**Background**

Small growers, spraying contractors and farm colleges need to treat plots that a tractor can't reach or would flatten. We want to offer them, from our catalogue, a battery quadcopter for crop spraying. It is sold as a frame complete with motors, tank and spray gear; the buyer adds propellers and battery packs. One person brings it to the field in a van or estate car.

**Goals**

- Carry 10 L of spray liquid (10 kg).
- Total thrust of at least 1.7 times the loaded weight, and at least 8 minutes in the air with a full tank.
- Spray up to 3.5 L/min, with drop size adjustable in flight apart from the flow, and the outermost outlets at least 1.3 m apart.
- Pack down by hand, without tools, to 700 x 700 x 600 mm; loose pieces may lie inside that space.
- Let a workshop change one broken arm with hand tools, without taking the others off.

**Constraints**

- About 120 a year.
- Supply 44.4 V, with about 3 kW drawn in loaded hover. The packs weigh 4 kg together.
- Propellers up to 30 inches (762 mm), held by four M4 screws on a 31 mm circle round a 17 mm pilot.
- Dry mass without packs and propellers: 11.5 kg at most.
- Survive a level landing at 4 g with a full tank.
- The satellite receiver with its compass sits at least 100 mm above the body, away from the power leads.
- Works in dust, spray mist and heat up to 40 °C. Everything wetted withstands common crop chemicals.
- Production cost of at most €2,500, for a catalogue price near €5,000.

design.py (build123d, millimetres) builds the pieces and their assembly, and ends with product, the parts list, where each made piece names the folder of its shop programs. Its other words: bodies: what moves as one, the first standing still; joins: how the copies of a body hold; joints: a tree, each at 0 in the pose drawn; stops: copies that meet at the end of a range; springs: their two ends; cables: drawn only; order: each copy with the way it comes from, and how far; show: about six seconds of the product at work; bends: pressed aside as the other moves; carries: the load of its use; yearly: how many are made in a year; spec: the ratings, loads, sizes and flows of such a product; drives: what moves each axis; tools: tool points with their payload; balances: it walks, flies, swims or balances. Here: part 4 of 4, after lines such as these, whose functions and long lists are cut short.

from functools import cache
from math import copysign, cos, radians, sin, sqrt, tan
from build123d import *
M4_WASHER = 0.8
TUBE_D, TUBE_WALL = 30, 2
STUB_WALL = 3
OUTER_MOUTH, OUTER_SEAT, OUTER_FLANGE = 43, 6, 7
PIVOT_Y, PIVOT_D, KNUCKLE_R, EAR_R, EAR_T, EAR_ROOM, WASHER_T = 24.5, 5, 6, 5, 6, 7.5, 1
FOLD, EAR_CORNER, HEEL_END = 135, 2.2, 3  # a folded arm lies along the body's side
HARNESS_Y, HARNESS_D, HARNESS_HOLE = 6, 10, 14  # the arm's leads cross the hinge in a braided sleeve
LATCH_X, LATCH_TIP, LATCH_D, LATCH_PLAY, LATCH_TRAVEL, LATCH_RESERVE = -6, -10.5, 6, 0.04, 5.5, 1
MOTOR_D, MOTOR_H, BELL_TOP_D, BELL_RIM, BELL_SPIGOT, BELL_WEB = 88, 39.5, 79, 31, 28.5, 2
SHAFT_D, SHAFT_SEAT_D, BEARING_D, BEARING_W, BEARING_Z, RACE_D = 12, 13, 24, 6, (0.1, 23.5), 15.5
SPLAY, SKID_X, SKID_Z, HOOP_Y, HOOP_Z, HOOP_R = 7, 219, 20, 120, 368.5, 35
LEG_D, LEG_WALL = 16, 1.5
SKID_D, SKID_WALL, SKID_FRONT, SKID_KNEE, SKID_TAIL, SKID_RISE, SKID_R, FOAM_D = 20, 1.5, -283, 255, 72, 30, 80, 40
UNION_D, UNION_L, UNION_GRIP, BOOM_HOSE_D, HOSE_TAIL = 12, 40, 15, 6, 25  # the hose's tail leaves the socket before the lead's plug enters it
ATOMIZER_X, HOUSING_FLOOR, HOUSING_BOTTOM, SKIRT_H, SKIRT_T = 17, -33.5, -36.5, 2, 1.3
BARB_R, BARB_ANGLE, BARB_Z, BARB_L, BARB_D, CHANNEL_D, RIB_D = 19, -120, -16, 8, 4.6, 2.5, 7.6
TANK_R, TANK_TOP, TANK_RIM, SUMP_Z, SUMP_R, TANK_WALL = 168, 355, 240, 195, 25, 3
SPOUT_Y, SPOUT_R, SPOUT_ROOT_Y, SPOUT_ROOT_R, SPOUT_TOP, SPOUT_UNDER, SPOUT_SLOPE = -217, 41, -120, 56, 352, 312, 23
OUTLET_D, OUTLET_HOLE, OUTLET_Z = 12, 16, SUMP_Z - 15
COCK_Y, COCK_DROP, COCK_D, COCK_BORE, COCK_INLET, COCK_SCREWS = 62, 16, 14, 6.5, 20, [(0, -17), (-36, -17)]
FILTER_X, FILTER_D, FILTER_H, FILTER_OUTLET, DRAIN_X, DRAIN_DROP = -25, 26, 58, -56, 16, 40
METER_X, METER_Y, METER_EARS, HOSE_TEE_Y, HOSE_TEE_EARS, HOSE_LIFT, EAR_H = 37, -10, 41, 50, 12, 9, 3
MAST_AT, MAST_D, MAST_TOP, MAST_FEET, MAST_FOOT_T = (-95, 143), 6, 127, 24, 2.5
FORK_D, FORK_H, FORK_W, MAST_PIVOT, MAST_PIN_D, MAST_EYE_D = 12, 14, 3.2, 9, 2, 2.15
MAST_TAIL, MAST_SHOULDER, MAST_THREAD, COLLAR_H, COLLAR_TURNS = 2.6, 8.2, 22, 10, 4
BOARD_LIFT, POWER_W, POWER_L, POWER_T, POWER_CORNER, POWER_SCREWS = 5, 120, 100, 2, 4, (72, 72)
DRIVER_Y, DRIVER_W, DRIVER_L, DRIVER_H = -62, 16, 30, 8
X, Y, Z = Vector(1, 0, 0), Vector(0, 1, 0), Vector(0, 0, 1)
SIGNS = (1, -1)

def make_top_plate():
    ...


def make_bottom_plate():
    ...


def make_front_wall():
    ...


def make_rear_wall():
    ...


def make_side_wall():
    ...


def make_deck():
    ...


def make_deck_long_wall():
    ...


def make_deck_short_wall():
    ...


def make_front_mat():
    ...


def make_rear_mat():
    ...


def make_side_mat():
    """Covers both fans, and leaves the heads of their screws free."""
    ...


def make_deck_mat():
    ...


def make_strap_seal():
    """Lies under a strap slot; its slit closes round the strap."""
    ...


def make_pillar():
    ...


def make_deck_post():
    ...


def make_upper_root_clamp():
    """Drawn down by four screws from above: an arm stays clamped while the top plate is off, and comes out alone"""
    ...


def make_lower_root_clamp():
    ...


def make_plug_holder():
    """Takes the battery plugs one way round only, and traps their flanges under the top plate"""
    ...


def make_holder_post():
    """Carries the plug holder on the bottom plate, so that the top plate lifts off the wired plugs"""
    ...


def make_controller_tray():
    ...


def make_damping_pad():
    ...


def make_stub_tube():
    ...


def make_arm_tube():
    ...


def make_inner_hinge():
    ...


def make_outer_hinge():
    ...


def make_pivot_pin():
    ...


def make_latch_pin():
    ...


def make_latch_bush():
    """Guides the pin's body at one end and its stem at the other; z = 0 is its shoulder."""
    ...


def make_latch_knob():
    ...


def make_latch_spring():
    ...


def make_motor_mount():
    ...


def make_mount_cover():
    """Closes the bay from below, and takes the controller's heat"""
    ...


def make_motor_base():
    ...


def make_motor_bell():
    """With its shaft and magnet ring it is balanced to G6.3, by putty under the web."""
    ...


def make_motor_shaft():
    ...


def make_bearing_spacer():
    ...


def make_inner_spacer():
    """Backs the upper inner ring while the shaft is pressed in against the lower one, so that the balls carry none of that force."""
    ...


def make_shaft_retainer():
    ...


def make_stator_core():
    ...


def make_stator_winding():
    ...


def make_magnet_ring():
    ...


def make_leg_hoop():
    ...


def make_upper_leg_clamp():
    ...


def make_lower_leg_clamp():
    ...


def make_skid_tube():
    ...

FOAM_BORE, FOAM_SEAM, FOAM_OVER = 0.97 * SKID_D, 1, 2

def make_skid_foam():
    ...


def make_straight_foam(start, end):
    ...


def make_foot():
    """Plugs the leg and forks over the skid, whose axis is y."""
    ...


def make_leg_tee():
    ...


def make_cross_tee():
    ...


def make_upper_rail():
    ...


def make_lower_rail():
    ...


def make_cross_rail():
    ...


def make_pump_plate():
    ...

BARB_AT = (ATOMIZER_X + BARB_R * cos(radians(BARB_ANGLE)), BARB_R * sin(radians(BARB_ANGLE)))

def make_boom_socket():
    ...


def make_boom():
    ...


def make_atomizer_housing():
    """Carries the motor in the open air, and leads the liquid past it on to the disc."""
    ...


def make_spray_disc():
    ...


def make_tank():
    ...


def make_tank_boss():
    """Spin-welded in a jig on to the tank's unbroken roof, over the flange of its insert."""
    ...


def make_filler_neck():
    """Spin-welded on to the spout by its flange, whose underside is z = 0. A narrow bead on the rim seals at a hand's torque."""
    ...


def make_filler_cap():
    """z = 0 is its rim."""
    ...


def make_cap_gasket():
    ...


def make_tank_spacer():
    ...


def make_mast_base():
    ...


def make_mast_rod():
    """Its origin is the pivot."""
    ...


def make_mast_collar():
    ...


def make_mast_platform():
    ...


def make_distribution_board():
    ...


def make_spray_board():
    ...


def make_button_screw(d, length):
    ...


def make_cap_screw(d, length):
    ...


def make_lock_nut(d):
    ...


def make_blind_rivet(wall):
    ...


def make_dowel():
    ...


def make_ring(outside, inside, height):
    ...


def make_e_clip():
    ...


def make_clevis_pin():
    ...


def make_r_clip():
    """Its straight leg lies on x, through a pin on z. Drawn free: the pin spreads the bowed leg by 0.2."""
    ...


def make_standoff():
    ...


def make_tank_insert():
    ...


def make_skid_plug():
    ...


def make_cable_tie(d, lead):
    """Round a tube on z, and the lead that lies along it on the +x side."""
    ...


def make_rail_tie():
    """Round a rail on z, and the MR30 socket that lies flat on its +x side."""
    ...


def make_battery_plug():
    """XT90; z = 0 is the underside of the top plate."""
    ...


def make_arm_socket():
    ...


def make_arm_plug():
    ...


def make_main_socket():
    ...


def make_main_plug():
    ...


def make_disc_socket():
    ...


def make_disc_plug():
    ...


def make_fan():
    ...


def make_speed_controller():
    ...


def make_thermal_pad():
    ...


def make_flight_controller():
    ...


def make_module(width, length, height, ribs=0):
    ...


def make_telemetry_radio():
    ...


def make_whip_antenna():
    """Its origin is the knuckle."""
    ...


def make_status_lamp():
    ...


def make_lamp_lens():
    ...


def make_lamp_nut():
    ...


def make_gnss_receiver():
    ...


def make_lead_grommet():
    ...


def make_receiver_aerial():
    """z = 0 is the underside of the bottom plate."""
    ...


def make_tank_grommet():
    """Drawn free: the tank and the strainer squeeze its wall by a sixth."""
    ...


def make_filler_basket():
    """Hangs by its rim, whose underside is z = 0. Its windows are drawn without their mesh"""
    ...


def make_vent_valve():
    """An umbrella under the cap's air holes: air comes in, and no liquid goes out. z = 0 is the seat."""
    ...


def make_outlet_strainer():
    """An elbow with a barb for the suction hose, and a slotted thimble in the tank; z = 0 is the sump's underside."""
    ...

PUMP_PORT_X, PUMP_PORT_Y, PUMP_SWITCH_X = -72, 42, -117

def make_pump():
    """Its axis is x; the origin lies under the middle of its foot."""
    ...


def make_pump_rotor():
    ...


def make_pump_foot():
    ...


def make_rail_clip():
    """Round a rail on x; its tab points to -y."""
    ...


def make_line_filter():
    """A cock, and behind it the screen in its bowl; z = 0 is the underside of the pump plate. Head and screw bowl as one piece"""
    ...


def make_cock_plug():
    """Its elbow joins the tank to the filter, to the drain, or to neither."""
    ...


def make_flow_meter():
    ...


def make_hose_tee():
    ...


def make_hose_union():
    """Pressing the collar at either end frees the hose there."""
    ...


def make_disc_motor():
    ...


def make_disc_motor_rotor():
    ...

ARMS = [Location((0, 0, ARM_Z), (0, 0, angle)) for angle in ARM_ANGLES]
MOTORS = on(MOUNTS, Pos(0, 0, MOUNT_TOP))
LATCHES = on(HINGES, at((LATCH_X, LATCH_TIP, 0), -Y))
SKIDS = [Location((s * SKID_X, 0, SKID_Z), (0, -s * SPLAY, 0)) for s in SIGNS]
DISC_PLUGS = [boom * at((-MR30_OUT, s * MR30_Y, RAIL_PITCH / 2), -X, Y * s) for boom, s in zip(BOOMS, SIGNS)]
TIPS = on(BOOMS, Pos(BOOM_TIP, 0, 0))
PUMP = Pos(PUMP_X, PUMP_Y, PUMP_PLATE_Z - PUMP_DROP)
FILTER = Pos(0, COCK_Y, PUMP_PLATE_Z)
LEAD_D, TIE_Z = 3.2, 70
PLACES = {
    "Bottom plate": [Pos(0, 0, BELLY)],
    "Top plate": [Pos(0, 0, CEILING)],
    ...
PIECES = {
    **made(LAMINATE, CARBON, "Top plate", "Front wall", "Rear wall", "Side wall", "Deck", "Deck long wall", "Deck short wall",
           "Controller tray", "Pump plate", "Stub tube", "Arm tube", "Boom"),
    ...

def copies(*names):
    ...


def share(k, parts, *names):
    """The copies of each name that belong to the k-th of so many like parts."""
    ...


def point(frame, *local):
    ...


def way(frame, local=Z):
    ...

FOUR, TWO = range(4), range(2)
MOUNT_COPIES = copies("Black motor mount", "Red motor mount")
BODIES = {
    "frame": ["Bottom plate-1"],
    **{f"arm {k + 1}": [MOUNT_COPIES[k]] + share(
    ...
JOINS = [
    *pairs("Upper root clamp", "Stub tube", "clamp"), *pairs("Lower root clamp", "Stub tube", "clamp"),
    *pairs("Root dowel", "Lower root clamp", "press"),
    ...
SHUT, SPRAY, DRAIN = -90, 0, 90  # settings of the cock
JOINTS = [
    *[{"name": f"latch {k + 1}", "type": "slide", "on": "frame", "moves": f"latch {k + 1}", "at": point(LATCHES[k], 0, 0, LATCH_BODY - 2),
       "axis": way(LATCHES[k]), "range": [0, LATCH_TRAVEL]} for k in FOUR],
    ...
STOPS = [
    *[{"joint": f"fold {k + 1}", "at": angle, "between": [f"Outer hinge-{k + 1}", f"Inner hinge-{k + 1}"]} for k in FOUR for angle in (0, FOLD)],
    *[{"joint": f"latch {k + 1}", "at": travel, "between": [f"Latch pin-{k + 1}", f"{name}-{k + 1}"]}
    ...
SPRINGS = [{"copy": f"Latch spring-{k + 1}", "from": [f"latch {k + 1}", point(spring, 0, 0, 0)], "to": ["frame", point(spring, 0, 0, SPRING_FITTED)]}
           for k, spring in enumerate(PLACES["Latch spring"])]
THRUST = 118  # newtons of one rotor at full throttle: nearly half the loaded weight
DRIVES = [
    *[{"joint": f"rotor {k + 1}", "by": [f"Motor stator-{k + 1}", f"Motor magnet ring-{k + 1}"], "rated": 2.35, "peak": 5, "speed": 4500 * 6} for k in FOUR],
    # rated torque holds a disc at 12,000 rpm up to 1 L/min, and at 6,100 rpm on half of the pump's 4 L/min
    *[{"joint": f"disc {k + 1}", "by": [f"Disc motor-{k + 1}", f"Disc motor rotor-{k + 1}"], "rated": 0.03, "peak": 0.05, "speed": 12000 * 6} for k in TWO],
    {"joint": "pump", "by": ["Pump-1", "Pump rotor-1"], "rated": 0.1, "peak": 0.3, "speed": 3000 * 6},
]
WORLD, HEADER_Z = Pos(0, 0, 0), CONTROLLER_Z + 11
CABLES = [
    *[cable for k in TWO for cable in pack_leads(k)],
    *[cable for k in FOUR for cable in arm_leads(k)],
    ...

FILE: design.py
# The passages that the hoses join; the pump's check valves and the tee's anti-drip valves shut the way when the pump stops.
FLOWS = [{"of": "water", "bar": bar, "in": point(frame, *inlet), "out": point(frame, *outlet), "bore": clear} for frame, inlet, outlet, bar, clear in (
    (WORLD, (0, SPOUT_Y, SPOUT_TOP), (0, 20, OUTLET_Z), 0, 1.2),
    (PUMP, (PUMP_PORT_X, PUMP_PORT_Y - 2, 0), (PUMP_PORT_X, 4 - PUMP_PORT_Y, 14), 2, 3.5),
    (PLACES["Flow meter"][0], (0, -26, HOSE_LIFT), (0, 26, HOSE_LIFT), 2, 4),
    *[(PLACES["Hose tee"][0], (0, -16, HOSE_LIFT), (s * 28, 0, HOSE_LIFT), 2, 2.5) for s in SIGNS],
    *[(union, (0, 0, UNION_L - 2), (0, 0, 2), 0.5, 3.5) for union in PLACES["Hose union"]],
    *[(tip, (*BARB_AT, BARB_Z + BARB_L - 2), (*BARB_AT, HOUSING_BOTTOM + 1), 0.5, 2) for tip in TIPS])]
FLOWS += [{"of": "water", "bar": 0, "in": point(FILTER, 0, 0, COCK_INLET - 2), "out": point(FILTER, *outlet), "open": {"cock": setting}, "shut": {"cock": SHUT}, "bore": 5}
          for outlet, setting in (((FILTER_OUTLET + 2, 0, -COCK_DROP), SPRAY), ((DRAIN_X, 0, 2 - DRAIN_DROP), DRAIN))]


# ---------------------------------------------------------------- order of assembly
def put(names, heading, travel):
    return [{"put": names, "from": list(heading), "travel": travel}]


def fit(names, local=Z, travel=30):
    """One step for the copies that come the same way, each along its own axis."""
    steps = {}
    for copy in names:
        name, _, number = copy.rpartition("-")
        heading = way(PLACES[name][int(number) - 1], local)
        steps.setdefault((name, *(round(v, 3) + 0 for v in heading)), put([], heading, travel))[0]["put"].append(copy)
    return [step for (step,) in steps.values()]


def group(name, first, *steps):
    return [{"group": name, "steps": [{"put": first}, *[step for some in steps for step in some]]}]


def join_on(name, heading, travel):
    return put([f"@{name}"], heading, travel)


def side_steps(k):
    mine = lambda *names: share(k, 2, *names)
    return [
        *group(f"atomizer {k + 1}", mine("Atomizer housing"), put(mine("Disc motor", "Disc motor rotor"), way(TIPS[k]), 55),
               fit(mine("Disc motor screw")), fit(mine("Spray disc"), -Z), fit(mine("Disc washer", "Disc nut"))),
        *group(f"plugged lead {k + 1}", mine("Disc socket"), fit(mine("Disc plug"), X, 15)),
        *group(f"side {k + 1}", mine("Boom socket"), fit(mine("Lower rail", "Upper rail"), X, 140), fit(mine("Socket bolt", "Socket nut"), Z, 50),
               fit(mine("Cross tee"), -Z, 40), fit(mine("Cross tee screw"))),
        *group(f"hoop {k + 1}", mine("Leg hoop"), *[fit([tee], -Z, 125) for tee in mine("Leg tee")], fit(mine("Leg tee screw, thread lock")),
               fit(mine("Foot"), -Z), fit(mine("Foot bolt", "Foot nut"))),
        *group(f"skid {k + 1}", mine("Skid tube"), [{"put": mine("Skid foam"), "along": f"Skid tube-{k + 1}"}],
               fit(mine("Middle skid foam", "Front skid foam"), -Y, 410), fit(mine("Skid plug"))),
    ]


def arm_steps(k):
    mine, n, out, left = lambda *names: share(k, 4, *names), k + 1, way(ARMS[k], X), way(ARMS[k], Y)
    lower, upper = ([f"Bearing {race} ring-{2 * k + i}" for race in ("outer", "inner")] for i in (1, 2))
    inward = [-v for v in out]
    return [
        *group(f"bell {n}", mine("Motor bell"), fit(mine("Motor shaft"), Z, 45), fit(mine("Motor magnet ring"), -Z)),
        *group(f"motor {n}", mine("Motor base"), put(upper, -Z, 35), fit(mine("Bearing spacer", "Inner spacer"), -Z), put(lower, -Z, 15),
               put(mine("Motor stator", "Stator winding"), Z, 30),
               join_on(f"bell {n}", Z, 35), fit(mine("Shaft retainer"), -Z), fit(mine("Retainer screw, thread lock"))),
        *group(f"controller {n}", mine("Mount cover"), fit(mine("Thermal pad", "Speed controller"))),
        *group(f"power unit {n}", [MOUNT_COPIES[k]], join_on(f"motor {n}", Z, 20), fit(mine("Motor screw, thread lock"), Z, 45), join_on(f"controller {n}", -Z, 30),
               fit(mine("Cover screw"))),
        *group(f"outer arm {n}", mine("Outer hinge"), put(mine("Harness bush"), out, 50), put(mine("Arm tube"), out, 45), join_on(f"power unit {n}", out, 50),
               fit(mine("Hinge rivet", "Hinge pinch screw", "Mount rivet", "Mount pinch screw"), Z, 15)),
        *group(f"plunger {n}", mine("Latch bush"), fit(mine("Latch spring", "Latch pin"), -Z, 35), fit(mine("Latch knob"))),
        *group(f"whole arm {n}", mine("Inner hinge"), put(mine("Stub tube"), inward, 45), fit(mine("Stub rivet", "Stub pinch screw"), Z, 15),
               join_on(f"outer arm {n}", out, 30), put(mine("Pivot washer"), left, 15), fit(mine("Pivot pin"), Z, 45), fit(mine("Pivot clip"), -X, 12),
               join_on(f"plunger {n}", way(LATCHES[k]), 25)),
        *group(f"arm seat {n}", mine("Lower root clamp"), fit(mine("Root dowel"), -Z, 12)),
    ]


def wall_steps(k):
    mine = lambda *names: share(k, 2, *names)
    return group(f"fan wall {k + 1}", mine("Side wall"), fit(mine("Fan", "Fan screw", "Fan nut", "Side mat")))


ORDER = [
    *[step for k in TWO for step in side_steps(k) + wall_steps(k)],
    *[step for k in FOUR for step in arm_steps(k)],
    *group("lamp wall", copies("Front wall"), fit(copies("Front mat")), put(copies("Status lamp", "Lamp lens"), -Y, 20), fit(copies("Lamp nut"))),
    *group("power board", copies("Distribution board"), put(copies("Arm socket", "Main socket"), Z, 10), fit(copies("Arm plug", "Main plug"), X, 15)),
    *group("floor", copies("Bottom plate"), fit(copies("Lead grommet", "Pillar", "Lower pillar screw", "Holder post", "Lower holder screw")),
           put(copies("Upper leg clamp"), -Z, 10), fit(copies("Saddle screw", "Board spacer", "Board screw")), join_on("power board", Z, 15),
           fit(copies("Spray board", "Board nut", "Tray standoff", "Controller tray", "Tray screw", "Damping pad", "Flight controller", "Power module", "Regulator",
                      "Disc controller", "Plug holder", "Battery plug")),
           *[join_on(f"arm seat {k + 1}", Z, 10) for k in FOUR], fit(copies("Lower root screw"))),
    *[step for k in FOUR for step in group(f"hanger {k + 1}", share(k, 4, "Tank boss"), fit(share(k, 4, "Tank insert"), -Z, 15))],
    *group("tank", copies("Tank"), *[join_on(f"hanger {k + 1}", Z, 10) for k in FOUR], fit(copies("Filler neck", "Tank spacer")),
           fit(copies("Tank grommet", "Outlet strainer"), -Z)),
    *group("mast", copies("Mast rod"), fit(copies("Mast collar"), -Z), fit(copies("Mast platform", "GNSS receiver", "GNSS screw"))),
    *group("mast on base", copies("Mast base"), join_on("mast", Z, 15), fit(copies("Mast pin"), -Z, 15)),
    *group("lid", copies("Top plate"), fit(copies("Deck grommet", "Strap seal"), -Z),
           join_on("mast on base", Z, 15), fit(copies("Mast screw", "Mast nut", "Deck post", "Lower post screw", "Radio receiver"), Z, 20),
           put(copies("Deck long wall", "Deck short wall"), Z, 25), fit(copies("Deck mat"), Z, 15), fit(copies("Deck", "Deck screw"), Z, 15)),
    *group("pump", copies("Pump", "Pump rotor"), *[put(copies("Pump foot")[k::2], Y * SIGNS[k], 15) for k in TWO]),
    {"put": copies("Pump plate")},
    *fit(copies("Flow meter", "Hose tee", "Fitting screw", "Fitting nut", "Rail clip", "Pump plate bolt", "Pump plate nut"), Z, 15),
    *join_on("pump", -Z, 20), *fit(copies("Pump screw", "Pump washer", "Pump nut"), Z, 22),
    *put(copies("Line filter", "Cock plug"), -Z, 25), *fit(copies("Filter screw", "Filter nut"), Z, 15), *put(copies("Cross rail"), X, 260),
    *join_on("side 1", X, 25), *join_on("side 2", -X, 25), *fit(copies("Cross rail bolt", "Cross rail nut")),
    *join_on("hoop 1", -Y, 25), *join_on("hoop 2", Y, 25), *fit(copies("Rail bolt", "Rail nut")),
    *[step for k in TWO for step in join_on(f"skid {k + 1}", way(SKIDS[k], -Z), 25)], *fit(copies("Skid screw", "Skid nut"), Z, 45),
    *join_on("floor", Z, 20), *put(copies("Lower leg clamp"), -Z, 15), *fit(copies("Leg clamp screw")),
    {"put": ["@tank"], "path": [[0, 0, -26], [0, -350, 0]]}, *fit(copies("Tank washer", "Tank screw", "Receiver aerial"), Z, 65),
    *[step for k in FOUR for step in join_on(f"whole arm {k + 1}", Z, 30)], *fit(copies("Upper root clamp", "Root clamp screw")),
    *join_on("lamp wall", Z, 50), *put(copies("Rear wall"), Z, 50), *fit(copies("Rear mat"), Z, 20), *join_on("fan wall 1", Z, 50), *join_on("fan wall 2", Z, 50),
    {"put": copies("Telemetry radio"), "path": [[0, 0, 2], [0, 13, 0], [0, 0, 50]]},
    *join_on("lid", Z, 30), *fit(copies("Upper root screw", "Upper pillar screw", "Holder screw"), Z, 40), *put(copies("Whip antenna"), -Y, 12),
    *fit(copies("Boom"), X, 40), *fit(copies("Boom pin"), Z, 35), *fit(copies("Boom clip"), -X, 20),
    *[{"put": [name], "path": [way(place, Z * UNION_GRIP), [0, 0, 30], [0, 250, 0]]} for name, place in zip(copies("Hose union"), PLACES["Hose union"])],
    *[step for k in TWO for step in join_on(f"plugged lead {k + 1}", way(DISC_PLUGS[k]), 15)], {"put": copies("Rail tie"), "in_place": "tied"},
    *[step for k in TWO for step in join_on(f"atomizer {k + 1}", way(TIPS[k], X), 15)], *fit(copies("Atomizer screw", "Atomizer nut")),
    *group("cap", copies("Filler cap"), fit(copies("Vent valve", "Cap gasket"), -Z, 20)), *fit(copies("Filler basket"), Z, 45), *join_on("cap", Z, 20),
    {"put": copies("Leg tie", "Mast tie"), "in_place": "tied"},
]


def each(name, count, value):
    return {f"{name} {k + 1}": value for k in range(count)}


if __name__ == "__main__":
    assembly = Compound(children=[
        *[place * make_bottom_plate() for place in PLACES["Bottom plate"]],  # Bottom plate
        *[place * make_top_plate() for place in PLACES["Top plate"]],  # Top plate
        *[place * make_front_wall() for place in PLACES["Front wall"]],  # Front wall
        *[place * make_rear_wall() for place in PLACES["Rear wall"]],  # Rear wall
        *[place * make_side_wall() for place in PLACES["Side wall"]],  # Side wall
        *[place * make_front_mat() for place in PLACES["Front mat"]],  # Front mat
        *[place * make_rear_mat() for place in PLACES["Rear mat"]],  # Rear mat
        *[place * make_side_mat() for place in PLACES["Side mat"]],  # Side mat
        *[place * make_deck_mat() for place in PLACES["Deck mat"]],  # Deck mat
        *[place * make_strap_seal() for place in PLACES["Strap seal"]],  # Strap seal
        *[place * make_pillar() for place in PLACES["Pillar"]],  # Pillar
        *[place * make_button_screw(3, 8) for place in PLACES["Lower pillar screw"]],  # Lower pillar screw
        *[place * make_button_screw(3, 8) for place in PLACES["Upper pillar screw"]],  # Upper pillar screw
        *[place * make_lower_root_clamp() for place in PLACES["Lower root clamp"]],  # Lower root clamp
        *[place * make_upper_root_clamp() for place in PLACES["Upper root clamp"]],  # Upper root clamp
        *[place * make_dowel() for place in PLACES["Root dowel"]],  # Root dowel
        *[place * make_cap_screw(3, 16) for place in PLACES["Root clamp screw"]],  # Root clamp screw
        *[place * make_button_screw(3, 12) for place in PLACES["Lower root screw"]],  # Lower root screw
        *[place * make_button_screw(3, 12) for place in PLACES["Upper root screw"]],  # Upper root screw
        *[place * make_lead_grommet() for place in PLACES["Lead grommet"]],  # Lead grommet
        *[place * make_lead_grommet() for place in PLACES["Deck grommet"]],  # Deck grommet
        *[place * make_fan() for place in PLACES["Fan"]],  # Fan
        *[place * make_button_screw(2.5, 16) for place in PLACES["Fan screw"]],  # Fan screw
        *[place * make_lock_nut(2.5) for place in PLACES["Fan nut"]],  # Fan nut
        *[place * make_status_lamp() for place in PLACES["Status lamp"]],  # Status lamp
        *[place * make_lamp_lens() for place in PLACES["Lamp lens"]],  # Lamp lens
        *[place * make_lamp_nut() for place in PLACES["Lamp nut"]],  # Lamp nut
        *[place * make_deck() for place in PLACES["Deck"]],  # Deck
        *[place * make_deck_long_wall() for place in PLACES["Deck long wall"]],  # Deck long wall
        *[place * make_deck_short_wall() for place in PLACES["Deck short wall"]],  # Deck short wall
        *[place * make_deck_post() for place in PLACES["Deck post"]],  # Deck post
        *[place * make_button_screw(3, 8) for place in PLACES["Lower post screw"]],  # Lower post screw
        *[place * make_button_screw(3, 8) for place in PLACES["Deck screw"]],  # Deck screw
        *[place * make_battery_plug() for place in PLACES["Battery plug"]],  # Battery plug
        *[place * make_plug_holder() for place in PLACES["Plug holder"]],  # Plug holder
        *[place * make_button_screw(3, 8) for place in PLACES["Holder screw"]],  # Holder screw
        *[place * make_holder_post() for place in PLACES["Holder post"]],  # Holder post
        *[place * make_button_screw(3, 8) for place in PLACES["Lower holder screw"]],  # Lower holder screw
        *[place * make_distribution_board() for place in PLACES["Distribution board"]],  # Distribution board
        *[place * make_arm_socket() for place in PLACES["Arm socket"]],  # Arm socket
        *[place * make_arm_plug() for place in PLACES["Arm plug"]],  # Arm plug
        *[place * make_main_socket() for place in PLACES["Main socket"]],  # Main socket
        *[place * make_main_plug() for place in PLACES["Main plug"]],  # Main plug
        *[place * make_spray_board() for place in PLACES["Spray board"]],  # Spray board
        *[place * make_ring(6, 3.2, BOARD_LIFT) for place in PLACES["Board spacer"]],  # Board spacer
        *[place * make_button_screw(3, 16) for place in PLACES["Board screw"]],  # Board screw
        *[place * make_lock_nut(3) for place in PLACES["Board nut"]],  # Board nut
        *[place * make_standoff() for place in PLACES["Tray standoff"]],  # Tray standoff
        *[place * make_controller_tray() for place in PLACES["Controller tray"]],  # Controller tray
        *[place * make_button_screw(3, 8) for place in PLACES["Tray screw"]],  # Tray screw
        *[place * make_damping_pad() for place in PLACES["Damping pad"]],  # Damping pad
        *[place * make_flight_controller() for place in PLACES["Flight controller"]],  # Flight controller
        *[place * make_module(54, 34, 14) for place in PLACES["Power module"]],  # Power module
        *[place * make_module(64, 50, 18, 9) for place in PLACES["Regulator"]],  # Regulator
        *[place * make_module(DRIVER_W, DRIVER_L, DRIVER_H) for place in PLACES["Disc controller"]],  # Disc controller
        *[place * make_module(40, 24, 14) for place in PLACES["Radio receiver"]],  # Radio receiver
        *[place * make_receiver_aerial() for place in PLACES["Receiver aerial"]],  # Receiver aerial
        *[place * make_telemetry_radio() for place in PLACES["Telemetry radio"]],  # Telemetry radio
        *[place * make_whip_antenna() for place in PLACES["Whip antenna"]],  # Whip antenna
        *[place * make_mast_base() for place in PLACES["Mast base"]],  # Mast base
        *[place * make_button_screw(3, 12) for place in PLACES["Mast screw"]],  # Mast screw
        *[place * make_lock_nut(3) for place in PLACES["Mast nut"]],  # Mast nut
        *[place * make_ring(MAST_PIN_D + 0.06, 1.2, FORK_D) for place in PLACES["Mast pin"]],  # Mast pin
        *[place * make_mast_rod() for place in PLACES["Mast rod"]],  # Mast rod
        *[place * make_mast_collar() for place in PLACES["Mast collar"]],  # Mast collar
        *[place * make_mast_platform() for place in PLACES["Mast platform"]],  # Mast platform
        *[place * make_gnss_receiver() for place in PLACES["GNSS receiver"]],  # GNSS receiver
        *[place * make_button_screw(2.5, 6) for place in PLACES["GNSS screw"]],  # GNSS screw
        *[place * make_cable_tie(MAST_D, 2 * LEAD_D) for place in PLACES["Mast tie"]],  # Mast tie
        *[place * make_stub_tube() for place in PLACES["Stub tube"]],  # Stub tube
        *[place * make_arm_tube() for place in PLACES["Arm tube"]],  # Arm tube
        *[place * make_inner_hinge() for place in PLACES["Inner hinge"]],  # Inner hinge
        *[place * make_outer_hinge() for place in PLACES["Outer hinge"]],  # Outer hinge
        *[place * make_pivot_pin() for place in PLACES["Pivot pin"]],  # Pivot pin
        *[place * make_ring(10, 5.3, WASHER_T) for place in PLACES["Pivot washer"]],  # Pivot washer
        *[place * make_e_clip() for place in PLACES["Pivot clip"]],  # Pivot clip
        *[place * make_latch_pin() for place in PLACES["Latch pin"]],  # Latch pin
        *[place * make_latch_spring() for place in PLACES["Latch spring"]],  # Latch spring
        *[place * make_latch_bush() for place in PLACES["Latch bush"]],  # Latch bush
        *[place * make_latch_knob() for place in PLACES["Latch knob"]],  # Latch knob
        *[place * make_ring(HARNESS_HOLE - 0.05, HARNESS_D, OUTER_SEAT) for place in PLACES["Harness bush"]],  # Harness bush
        *[place * make_cap_screw(3, 10) for place in PLACES["Stub pinch screw"]],  # Stub pinch screw
        *[place * make_cap_screw(3, 10) for place in PLACES["Hinge pinch screw"]],  # Hinge pinch screw
        *[place * make_cap_screw(3, 10) for place in PLACES["Mount pinch screw"]],  # Mount pinch screw
        *[place * make_blind_rivet(STUB_WALL) for place in PLACES["Stub rivet"]],  # Stub rivet
        *[place * make_blind_rivet(TUBE_WALL) for place in PLACES["Hinge rivet"]],  # Hinge rivet
        *[place * make_blind_rivet(TUBE_WALL) for place in PLACES["Mount rivet"]],  # Mount rivet
        *[place * make_motor_mount() for place in PLACES["Black motor mount"]],  # Black motor mount
        *[place * make_motor_mount() for place in PLACES["Red motor mount"]],  # Red motor mount
        *[place * make_mount_cover() for place in PLACES["Mount cover"]],  # Mount cover
        *[place * make_button_screw(3, 8) for place in PLACES["Cover screw"]],  # Cover screw
        *[place * make_thermal_pad() for place in PLACES["Thermal pad"]],  # Thermal pad
        *[place * make_speed_controller() for place in PLACES["Speed controller"]],  # Speed controller
        *[place * make_cap_screw(4, 10) for place in PLACES["Motor screw, thread lock"]],  # Motor screw, thread lock
        *[place * make_motor_base() for place in PLACES["Motor base"]],  # Motor base
        *[place * make_stator_core() for place in PLACES["Motor stator"]],  # Motor stator
        *[place * make_stator_winding() for place in PLACES["Stator winding"]],  # Stator winding
        *[place * make_magnet_ring() for place in PLACES["Motor magnet ring"]],  # Motor magnet ring
        *[place * make_motor_bell() for place in PLACES["Motor bell"]],  # Motor bell
        *[place * make_motor_shaft() for place in PLACES["Motor shaft"]],  # Motor shaft
        *[place * make_ring(BEARING_D, 15.9, BEARING_W) for place in PLACES["Bearing outer ring"]],  # Bearing outer ring
        *[place * make_ring(15.8, SHAFT_D, BEARING_W) for place in PLACES["Bearing inner ring"]],  # Bearing inner ring
        *[place * make_bearing_spacer() for place in PLACES["Bearing spacer"]],  # Bearing spacer
        *[place * make_inner_spacer() for place in PLACES["Inner spacer"]],  # Inner spacer
        *[place * make_shaft_retainer() for place in PLACES["Shaft retainer"]],  # Shaft retainer
        *[place * make_button_screw(4, 8) for place in PLACES["Retainer screw, thread lock"]],  # Retainer screw, thread lock
        *[place * make_leg_hoop() for place in PLACES["Leg hoop"]],  # Leg hoop
        *[place * make_upper_leg_clamp() for place in PLACES["Upper leg clamp"]],  # Upper leg clamp
        *[place * make_lower_leg_clamp() for place in PLACES["Lower leg clamp"]],  # Lower leg clamp
        *[place * make_button_screw(3, 8) for place in PLACES["Saddle screw"]],  # Saddle screw
        *[place * make_button_screw(3, 16) for place in PLACES["Leg clamp screw"]],  # Leg clamp screw
        *[place * make_leg_tee() for place in PLACES["Leg tee"]],  # Leg tee
        *[place * make_button_screw(3, 25) for place in PLACES["Leg tee screw, thread lock"]],  # Leg tee screw, thread lock
        *[place * make_button_screw(3, 22) for place in PLACES["Rail bolt"]],  # Rail bolt
        *[place * make_lock_nut(3) for place in PLACES["Rail nut"]],  # Rail nut
        *[place * make_lower_rail() for place in PLACES["Lower rail"]],  # Lower rail
        *[place * make_upper_rail() for place in PLACES["Upper rail"]],  # Upper rail
        *[place * make_cross_tee() for place in PLACES["Cross tee"]],  # Cross tee
        *[place * make_button_screw(3, 22) for place in PLACES["Cross tee screw"]],  # Cross tee screw
        *[place * make_cross_rail() for place in PLACES["Cross rail"]],  # Cross rail
        *[place * make_button_screw(3, 22) for place in PLACES["Cross rail bolt"]],  # Cross rail bolt
        *[place * make_lock_nut(3) for place in PLACES["Cross rail nut"]],  # Cross rail nut
        *[place * make_foot() for place in PLACES["Foot"]],  # Foot
        *[place * make_button_screw(3, 22) for place in PLACES["Foot bolt"]],  # Foot bolt
        *[place * make_lock_nut(3) for place in PLACES["Foot nut"]],  # Foot nut
        *[place * make_lock_nut(3) for place in PLACES["Skid nut"]],  # Skid nut
        *[place * make_button_screw(3, 30) for place in PLACES["Skid screw"]],  # Skid screw
        *[place * make_skid_tube() for place in PLACES["Skid tube"]],  # Skid tube
        *[place * make_skid_foam() for place in PLACES["Skid foam"]],  # Skid foam
        *[place * make_straight_foam(-HOOP_Y, HOOP_Y) for place in PLACES["Middle skid foam"]],  # Middle skid foam
        *[place * make_straight_foam(SKID_FRONT - FOAM_OVER, -HOOP_Y) for place in PLACES["Front skid foam"]],  # Front skid foam
        *[place * make_skid_plug() for place in PLACES["Skid plug"]],  # Skid plug
        *[place * make_cable_tie(LEG_D, 2 * LEAD_D) for place in PLACES["Leg tie"]],  # Leg tie
        *[place * make_pump_plate() for place in PLACES["Pump plate"]],  # Pump plate
        *[place * make_rail_clip() for place in PLACES["Rail clip"]],  # Rail clip
        *[place * make_button_screw(4, 12) for place in PLACES["Pump plate bolt"]],  # Pump plate bolt
        *[place * make_lock_nut(4) for place in PLACES["Pump plate nut"]],  # Pump plate nut
        *[place * make_pump() for place in PLACES["Pump"]],  # Pump
        *[place * make_pump_rotor() for place in PLACES["Pump rotor"]],  # Pump rotor
        *[place * make_button_screw(4, 20) for place in PLACES["Pump screw"]],  # Pump screw
        *[place * make_pump_foot() for place in PLACES["Pump foot"]],  # Pump foot
        *[place * make_ring(9, 4.3, M4_WASHER) for place in PLACES["Pump washer"]],  # Pump washer
        *[place * make_lock_nut(4) for place in PLACES["Pump nut"]],  # Pump nut
        *[place * make_line_filter() for place in PLACES["Line filter"]],  # Line filter
        *[place * make_cock_plug() for place in PLACES["Cock plug"]],  # Cock plug
        *[place * make_button_screw(3, 12) for place in PLACES["Filter screw"]],  # Filter screw
        *[place * make_lock_nut(3) for place in PLACES["Filter nut"]],  # Filter nut
        *[place * make_flow_meter() for place in PLACES["Flow meter"]],  # Flow meter
        *[place * make_hose_tee() for place in PLACES["Hose tee"]],  # Hose tee
        *[place * make_button_screw(3, 12) for place in PLACES["Fitting screw"]],  # Fitting screw
        *[place * make_lock_nut(3) for place in PLACES["Fitting nut"]],  # Fitting nut
        *[place * make_boom_socket() for place in PLACES["Boom socket"]],  # Boom socket
        *[place * make_cap_screw(3, 45) for place in PLACES["Socket bolt"]],  # Socket bolt
        *[place * make_lock_nut(3) for place in PLACES["Socket nut"]],  # Socket nut
        *[place * make_boom() for place in PLACES["Boom"]],  # Boom
        *[place * make_clevis_pin() for place in PLACES["Boom pin"]],  # Boom pin
        *[place * make_r_clip() for place in PLACES["Boom clip"]],  # Boom clip
        *[place * make_hose_union() for place in PLACES["Hose union"]],  # Hose union
        *[place * make_disc_socket() for place in PLACES["Disc socket"]],  # Disc socket
        *[place * make_disc_plug() for place in PLACES["Disc plug"]],  # Disc plug
        *[place * make_rail_tie() for place in PLACES["Rail tie"]],  # Rail tie
        *[place * make_atomizer_housing() for place in PLACES["Atomizer housing"]],  # Atomizer housing

        *[place * make_button_screw(3, 14) for place in PLACES["Atomizer screw"]],  # Atomizer screw
        *[place * make_lock_nut(3) for place in PLACES["Atomizer nut"]],  # Atomizer nut
        *[place * make_disc_motor() for place in PLACES["Disc motor"]],  # Disc motor
        *[place * make_disc_motor_rotor() for place in PLACES["Disc motor rotor"]],  # Disc motor rotor
        *[place * make_button_screw(3, 8) for place in PLACES["Disc motor screw"]],  # Disc motor screw
        *[place * make_spray_disc() for place in PLACES["Spray disc"]],  # Spray disc
        *[place * make_ring(9, 4.3, M4_WASHER) for place in PLACES["Disc washer"]],  # Disc washer
        *[place * make_lock_nut(4) for place in PLACES["Disc nut"]],  # Disc nut
        *[place * make_tank() for place in PLACES["Tank"]],  # Tank
        *[place * make_filler_neck() for place in PLACES["Filler neck"]],  # Filler neck
        *[place * make_filler_basket() for place in PLACES["Filler basket"]],  # Filler basket
        *[place * make_tank_boss() for place in PLACES["Tank boss"]],  # Tank boss
        *[place * make_tank_insert() for place in PLACES["Tank insert"]],  # Tank insert
        *[place * make_tank_spacer() for place in PLACES["Tank spacer"]],  # Tank spacer
        *[place * make_ring(9, 4.3, M4_WASHER) for place in PLACES["Tank washer"]],  # Tank washer
        *[place * make_button_screw(4, 25) for place in PLACES["Tank screw"]],  # Tank screw
        *[place * make_tank_grommet() for place in PLACES["Tank grommet"]],  # Tank grommet
        *[place * make_outlet_strainer() for place in PLACES["Outlet strainer"]],  # Outlet strainer
        *[place * make_cap_gasket() for place in PLACES["Cap gasket"]],  # Cap gasket
        *[place * make_filler_cap() for place in PLACES["Filler cap"]],  # Filler cap
        *[place * make_vent_valve() for place in PLACES["Vent valve"]],  # Vent valve
    ])

product = {
    "name": "Agricultural spraying quadcopter drone, 10 L",
    "yearly": 120,
    "pieces": PIECES,
    "bodies": BODIES,
    "joins": JOINS,
    "joints": JOINTS,
    "stops": STOPS,
    "springs": SPRINGS,
    "bends": [[clip, clevis] for clip, clevis in zip(copies("Boom clip"), copies("Boom pin"))],
    "drives": DRIVES,
    "cables": CABLES,
    "order": ORDER,
    "balances": True,
    "tools": [{"on": "Tank-1", "at": [0, 0, (SUMP_Z + TANK_TOP) / 2], "payload_kg": 10}],
    "carries": [{"on": ["Tank-1"], "newtons": 100}, {"on": ["Top plate-1"], "newtons": 40}],
    "show": [
        {"move": {**each("rotor", 4, 2160), **each("disc", 2, 3600), "pump": 1800}, "seconds": 3, "steady": True},
        {"move": {**each("latch", 4, LATCH_TRAVEL), "mast collar": 360 * COLLAR_TURNS}, "seconds": 0.4},
        {"move": {**each("fold", 4, FOLD), "mast fold": 90}, "seconds": 1.3},
        {"move": {**each("fold", 4, 0), "mast fold": 0}, "seconds": 1.3},
        {"move": {**each("latch", 4, 0), "mast collar": 0}, "seconds": 0.4},
    ],
    "spec": {"grams": 11300, "volts": 44.4, "watts": 3400, "use": "outdoor", "flows": FLOWS,
             "loads": [{"on": "Motor bell-1", "newtons": THRUST, "way": [0, 0, 1], "at": point(MOTORS[0], 0, 0, MOTOR_H)}]},
}
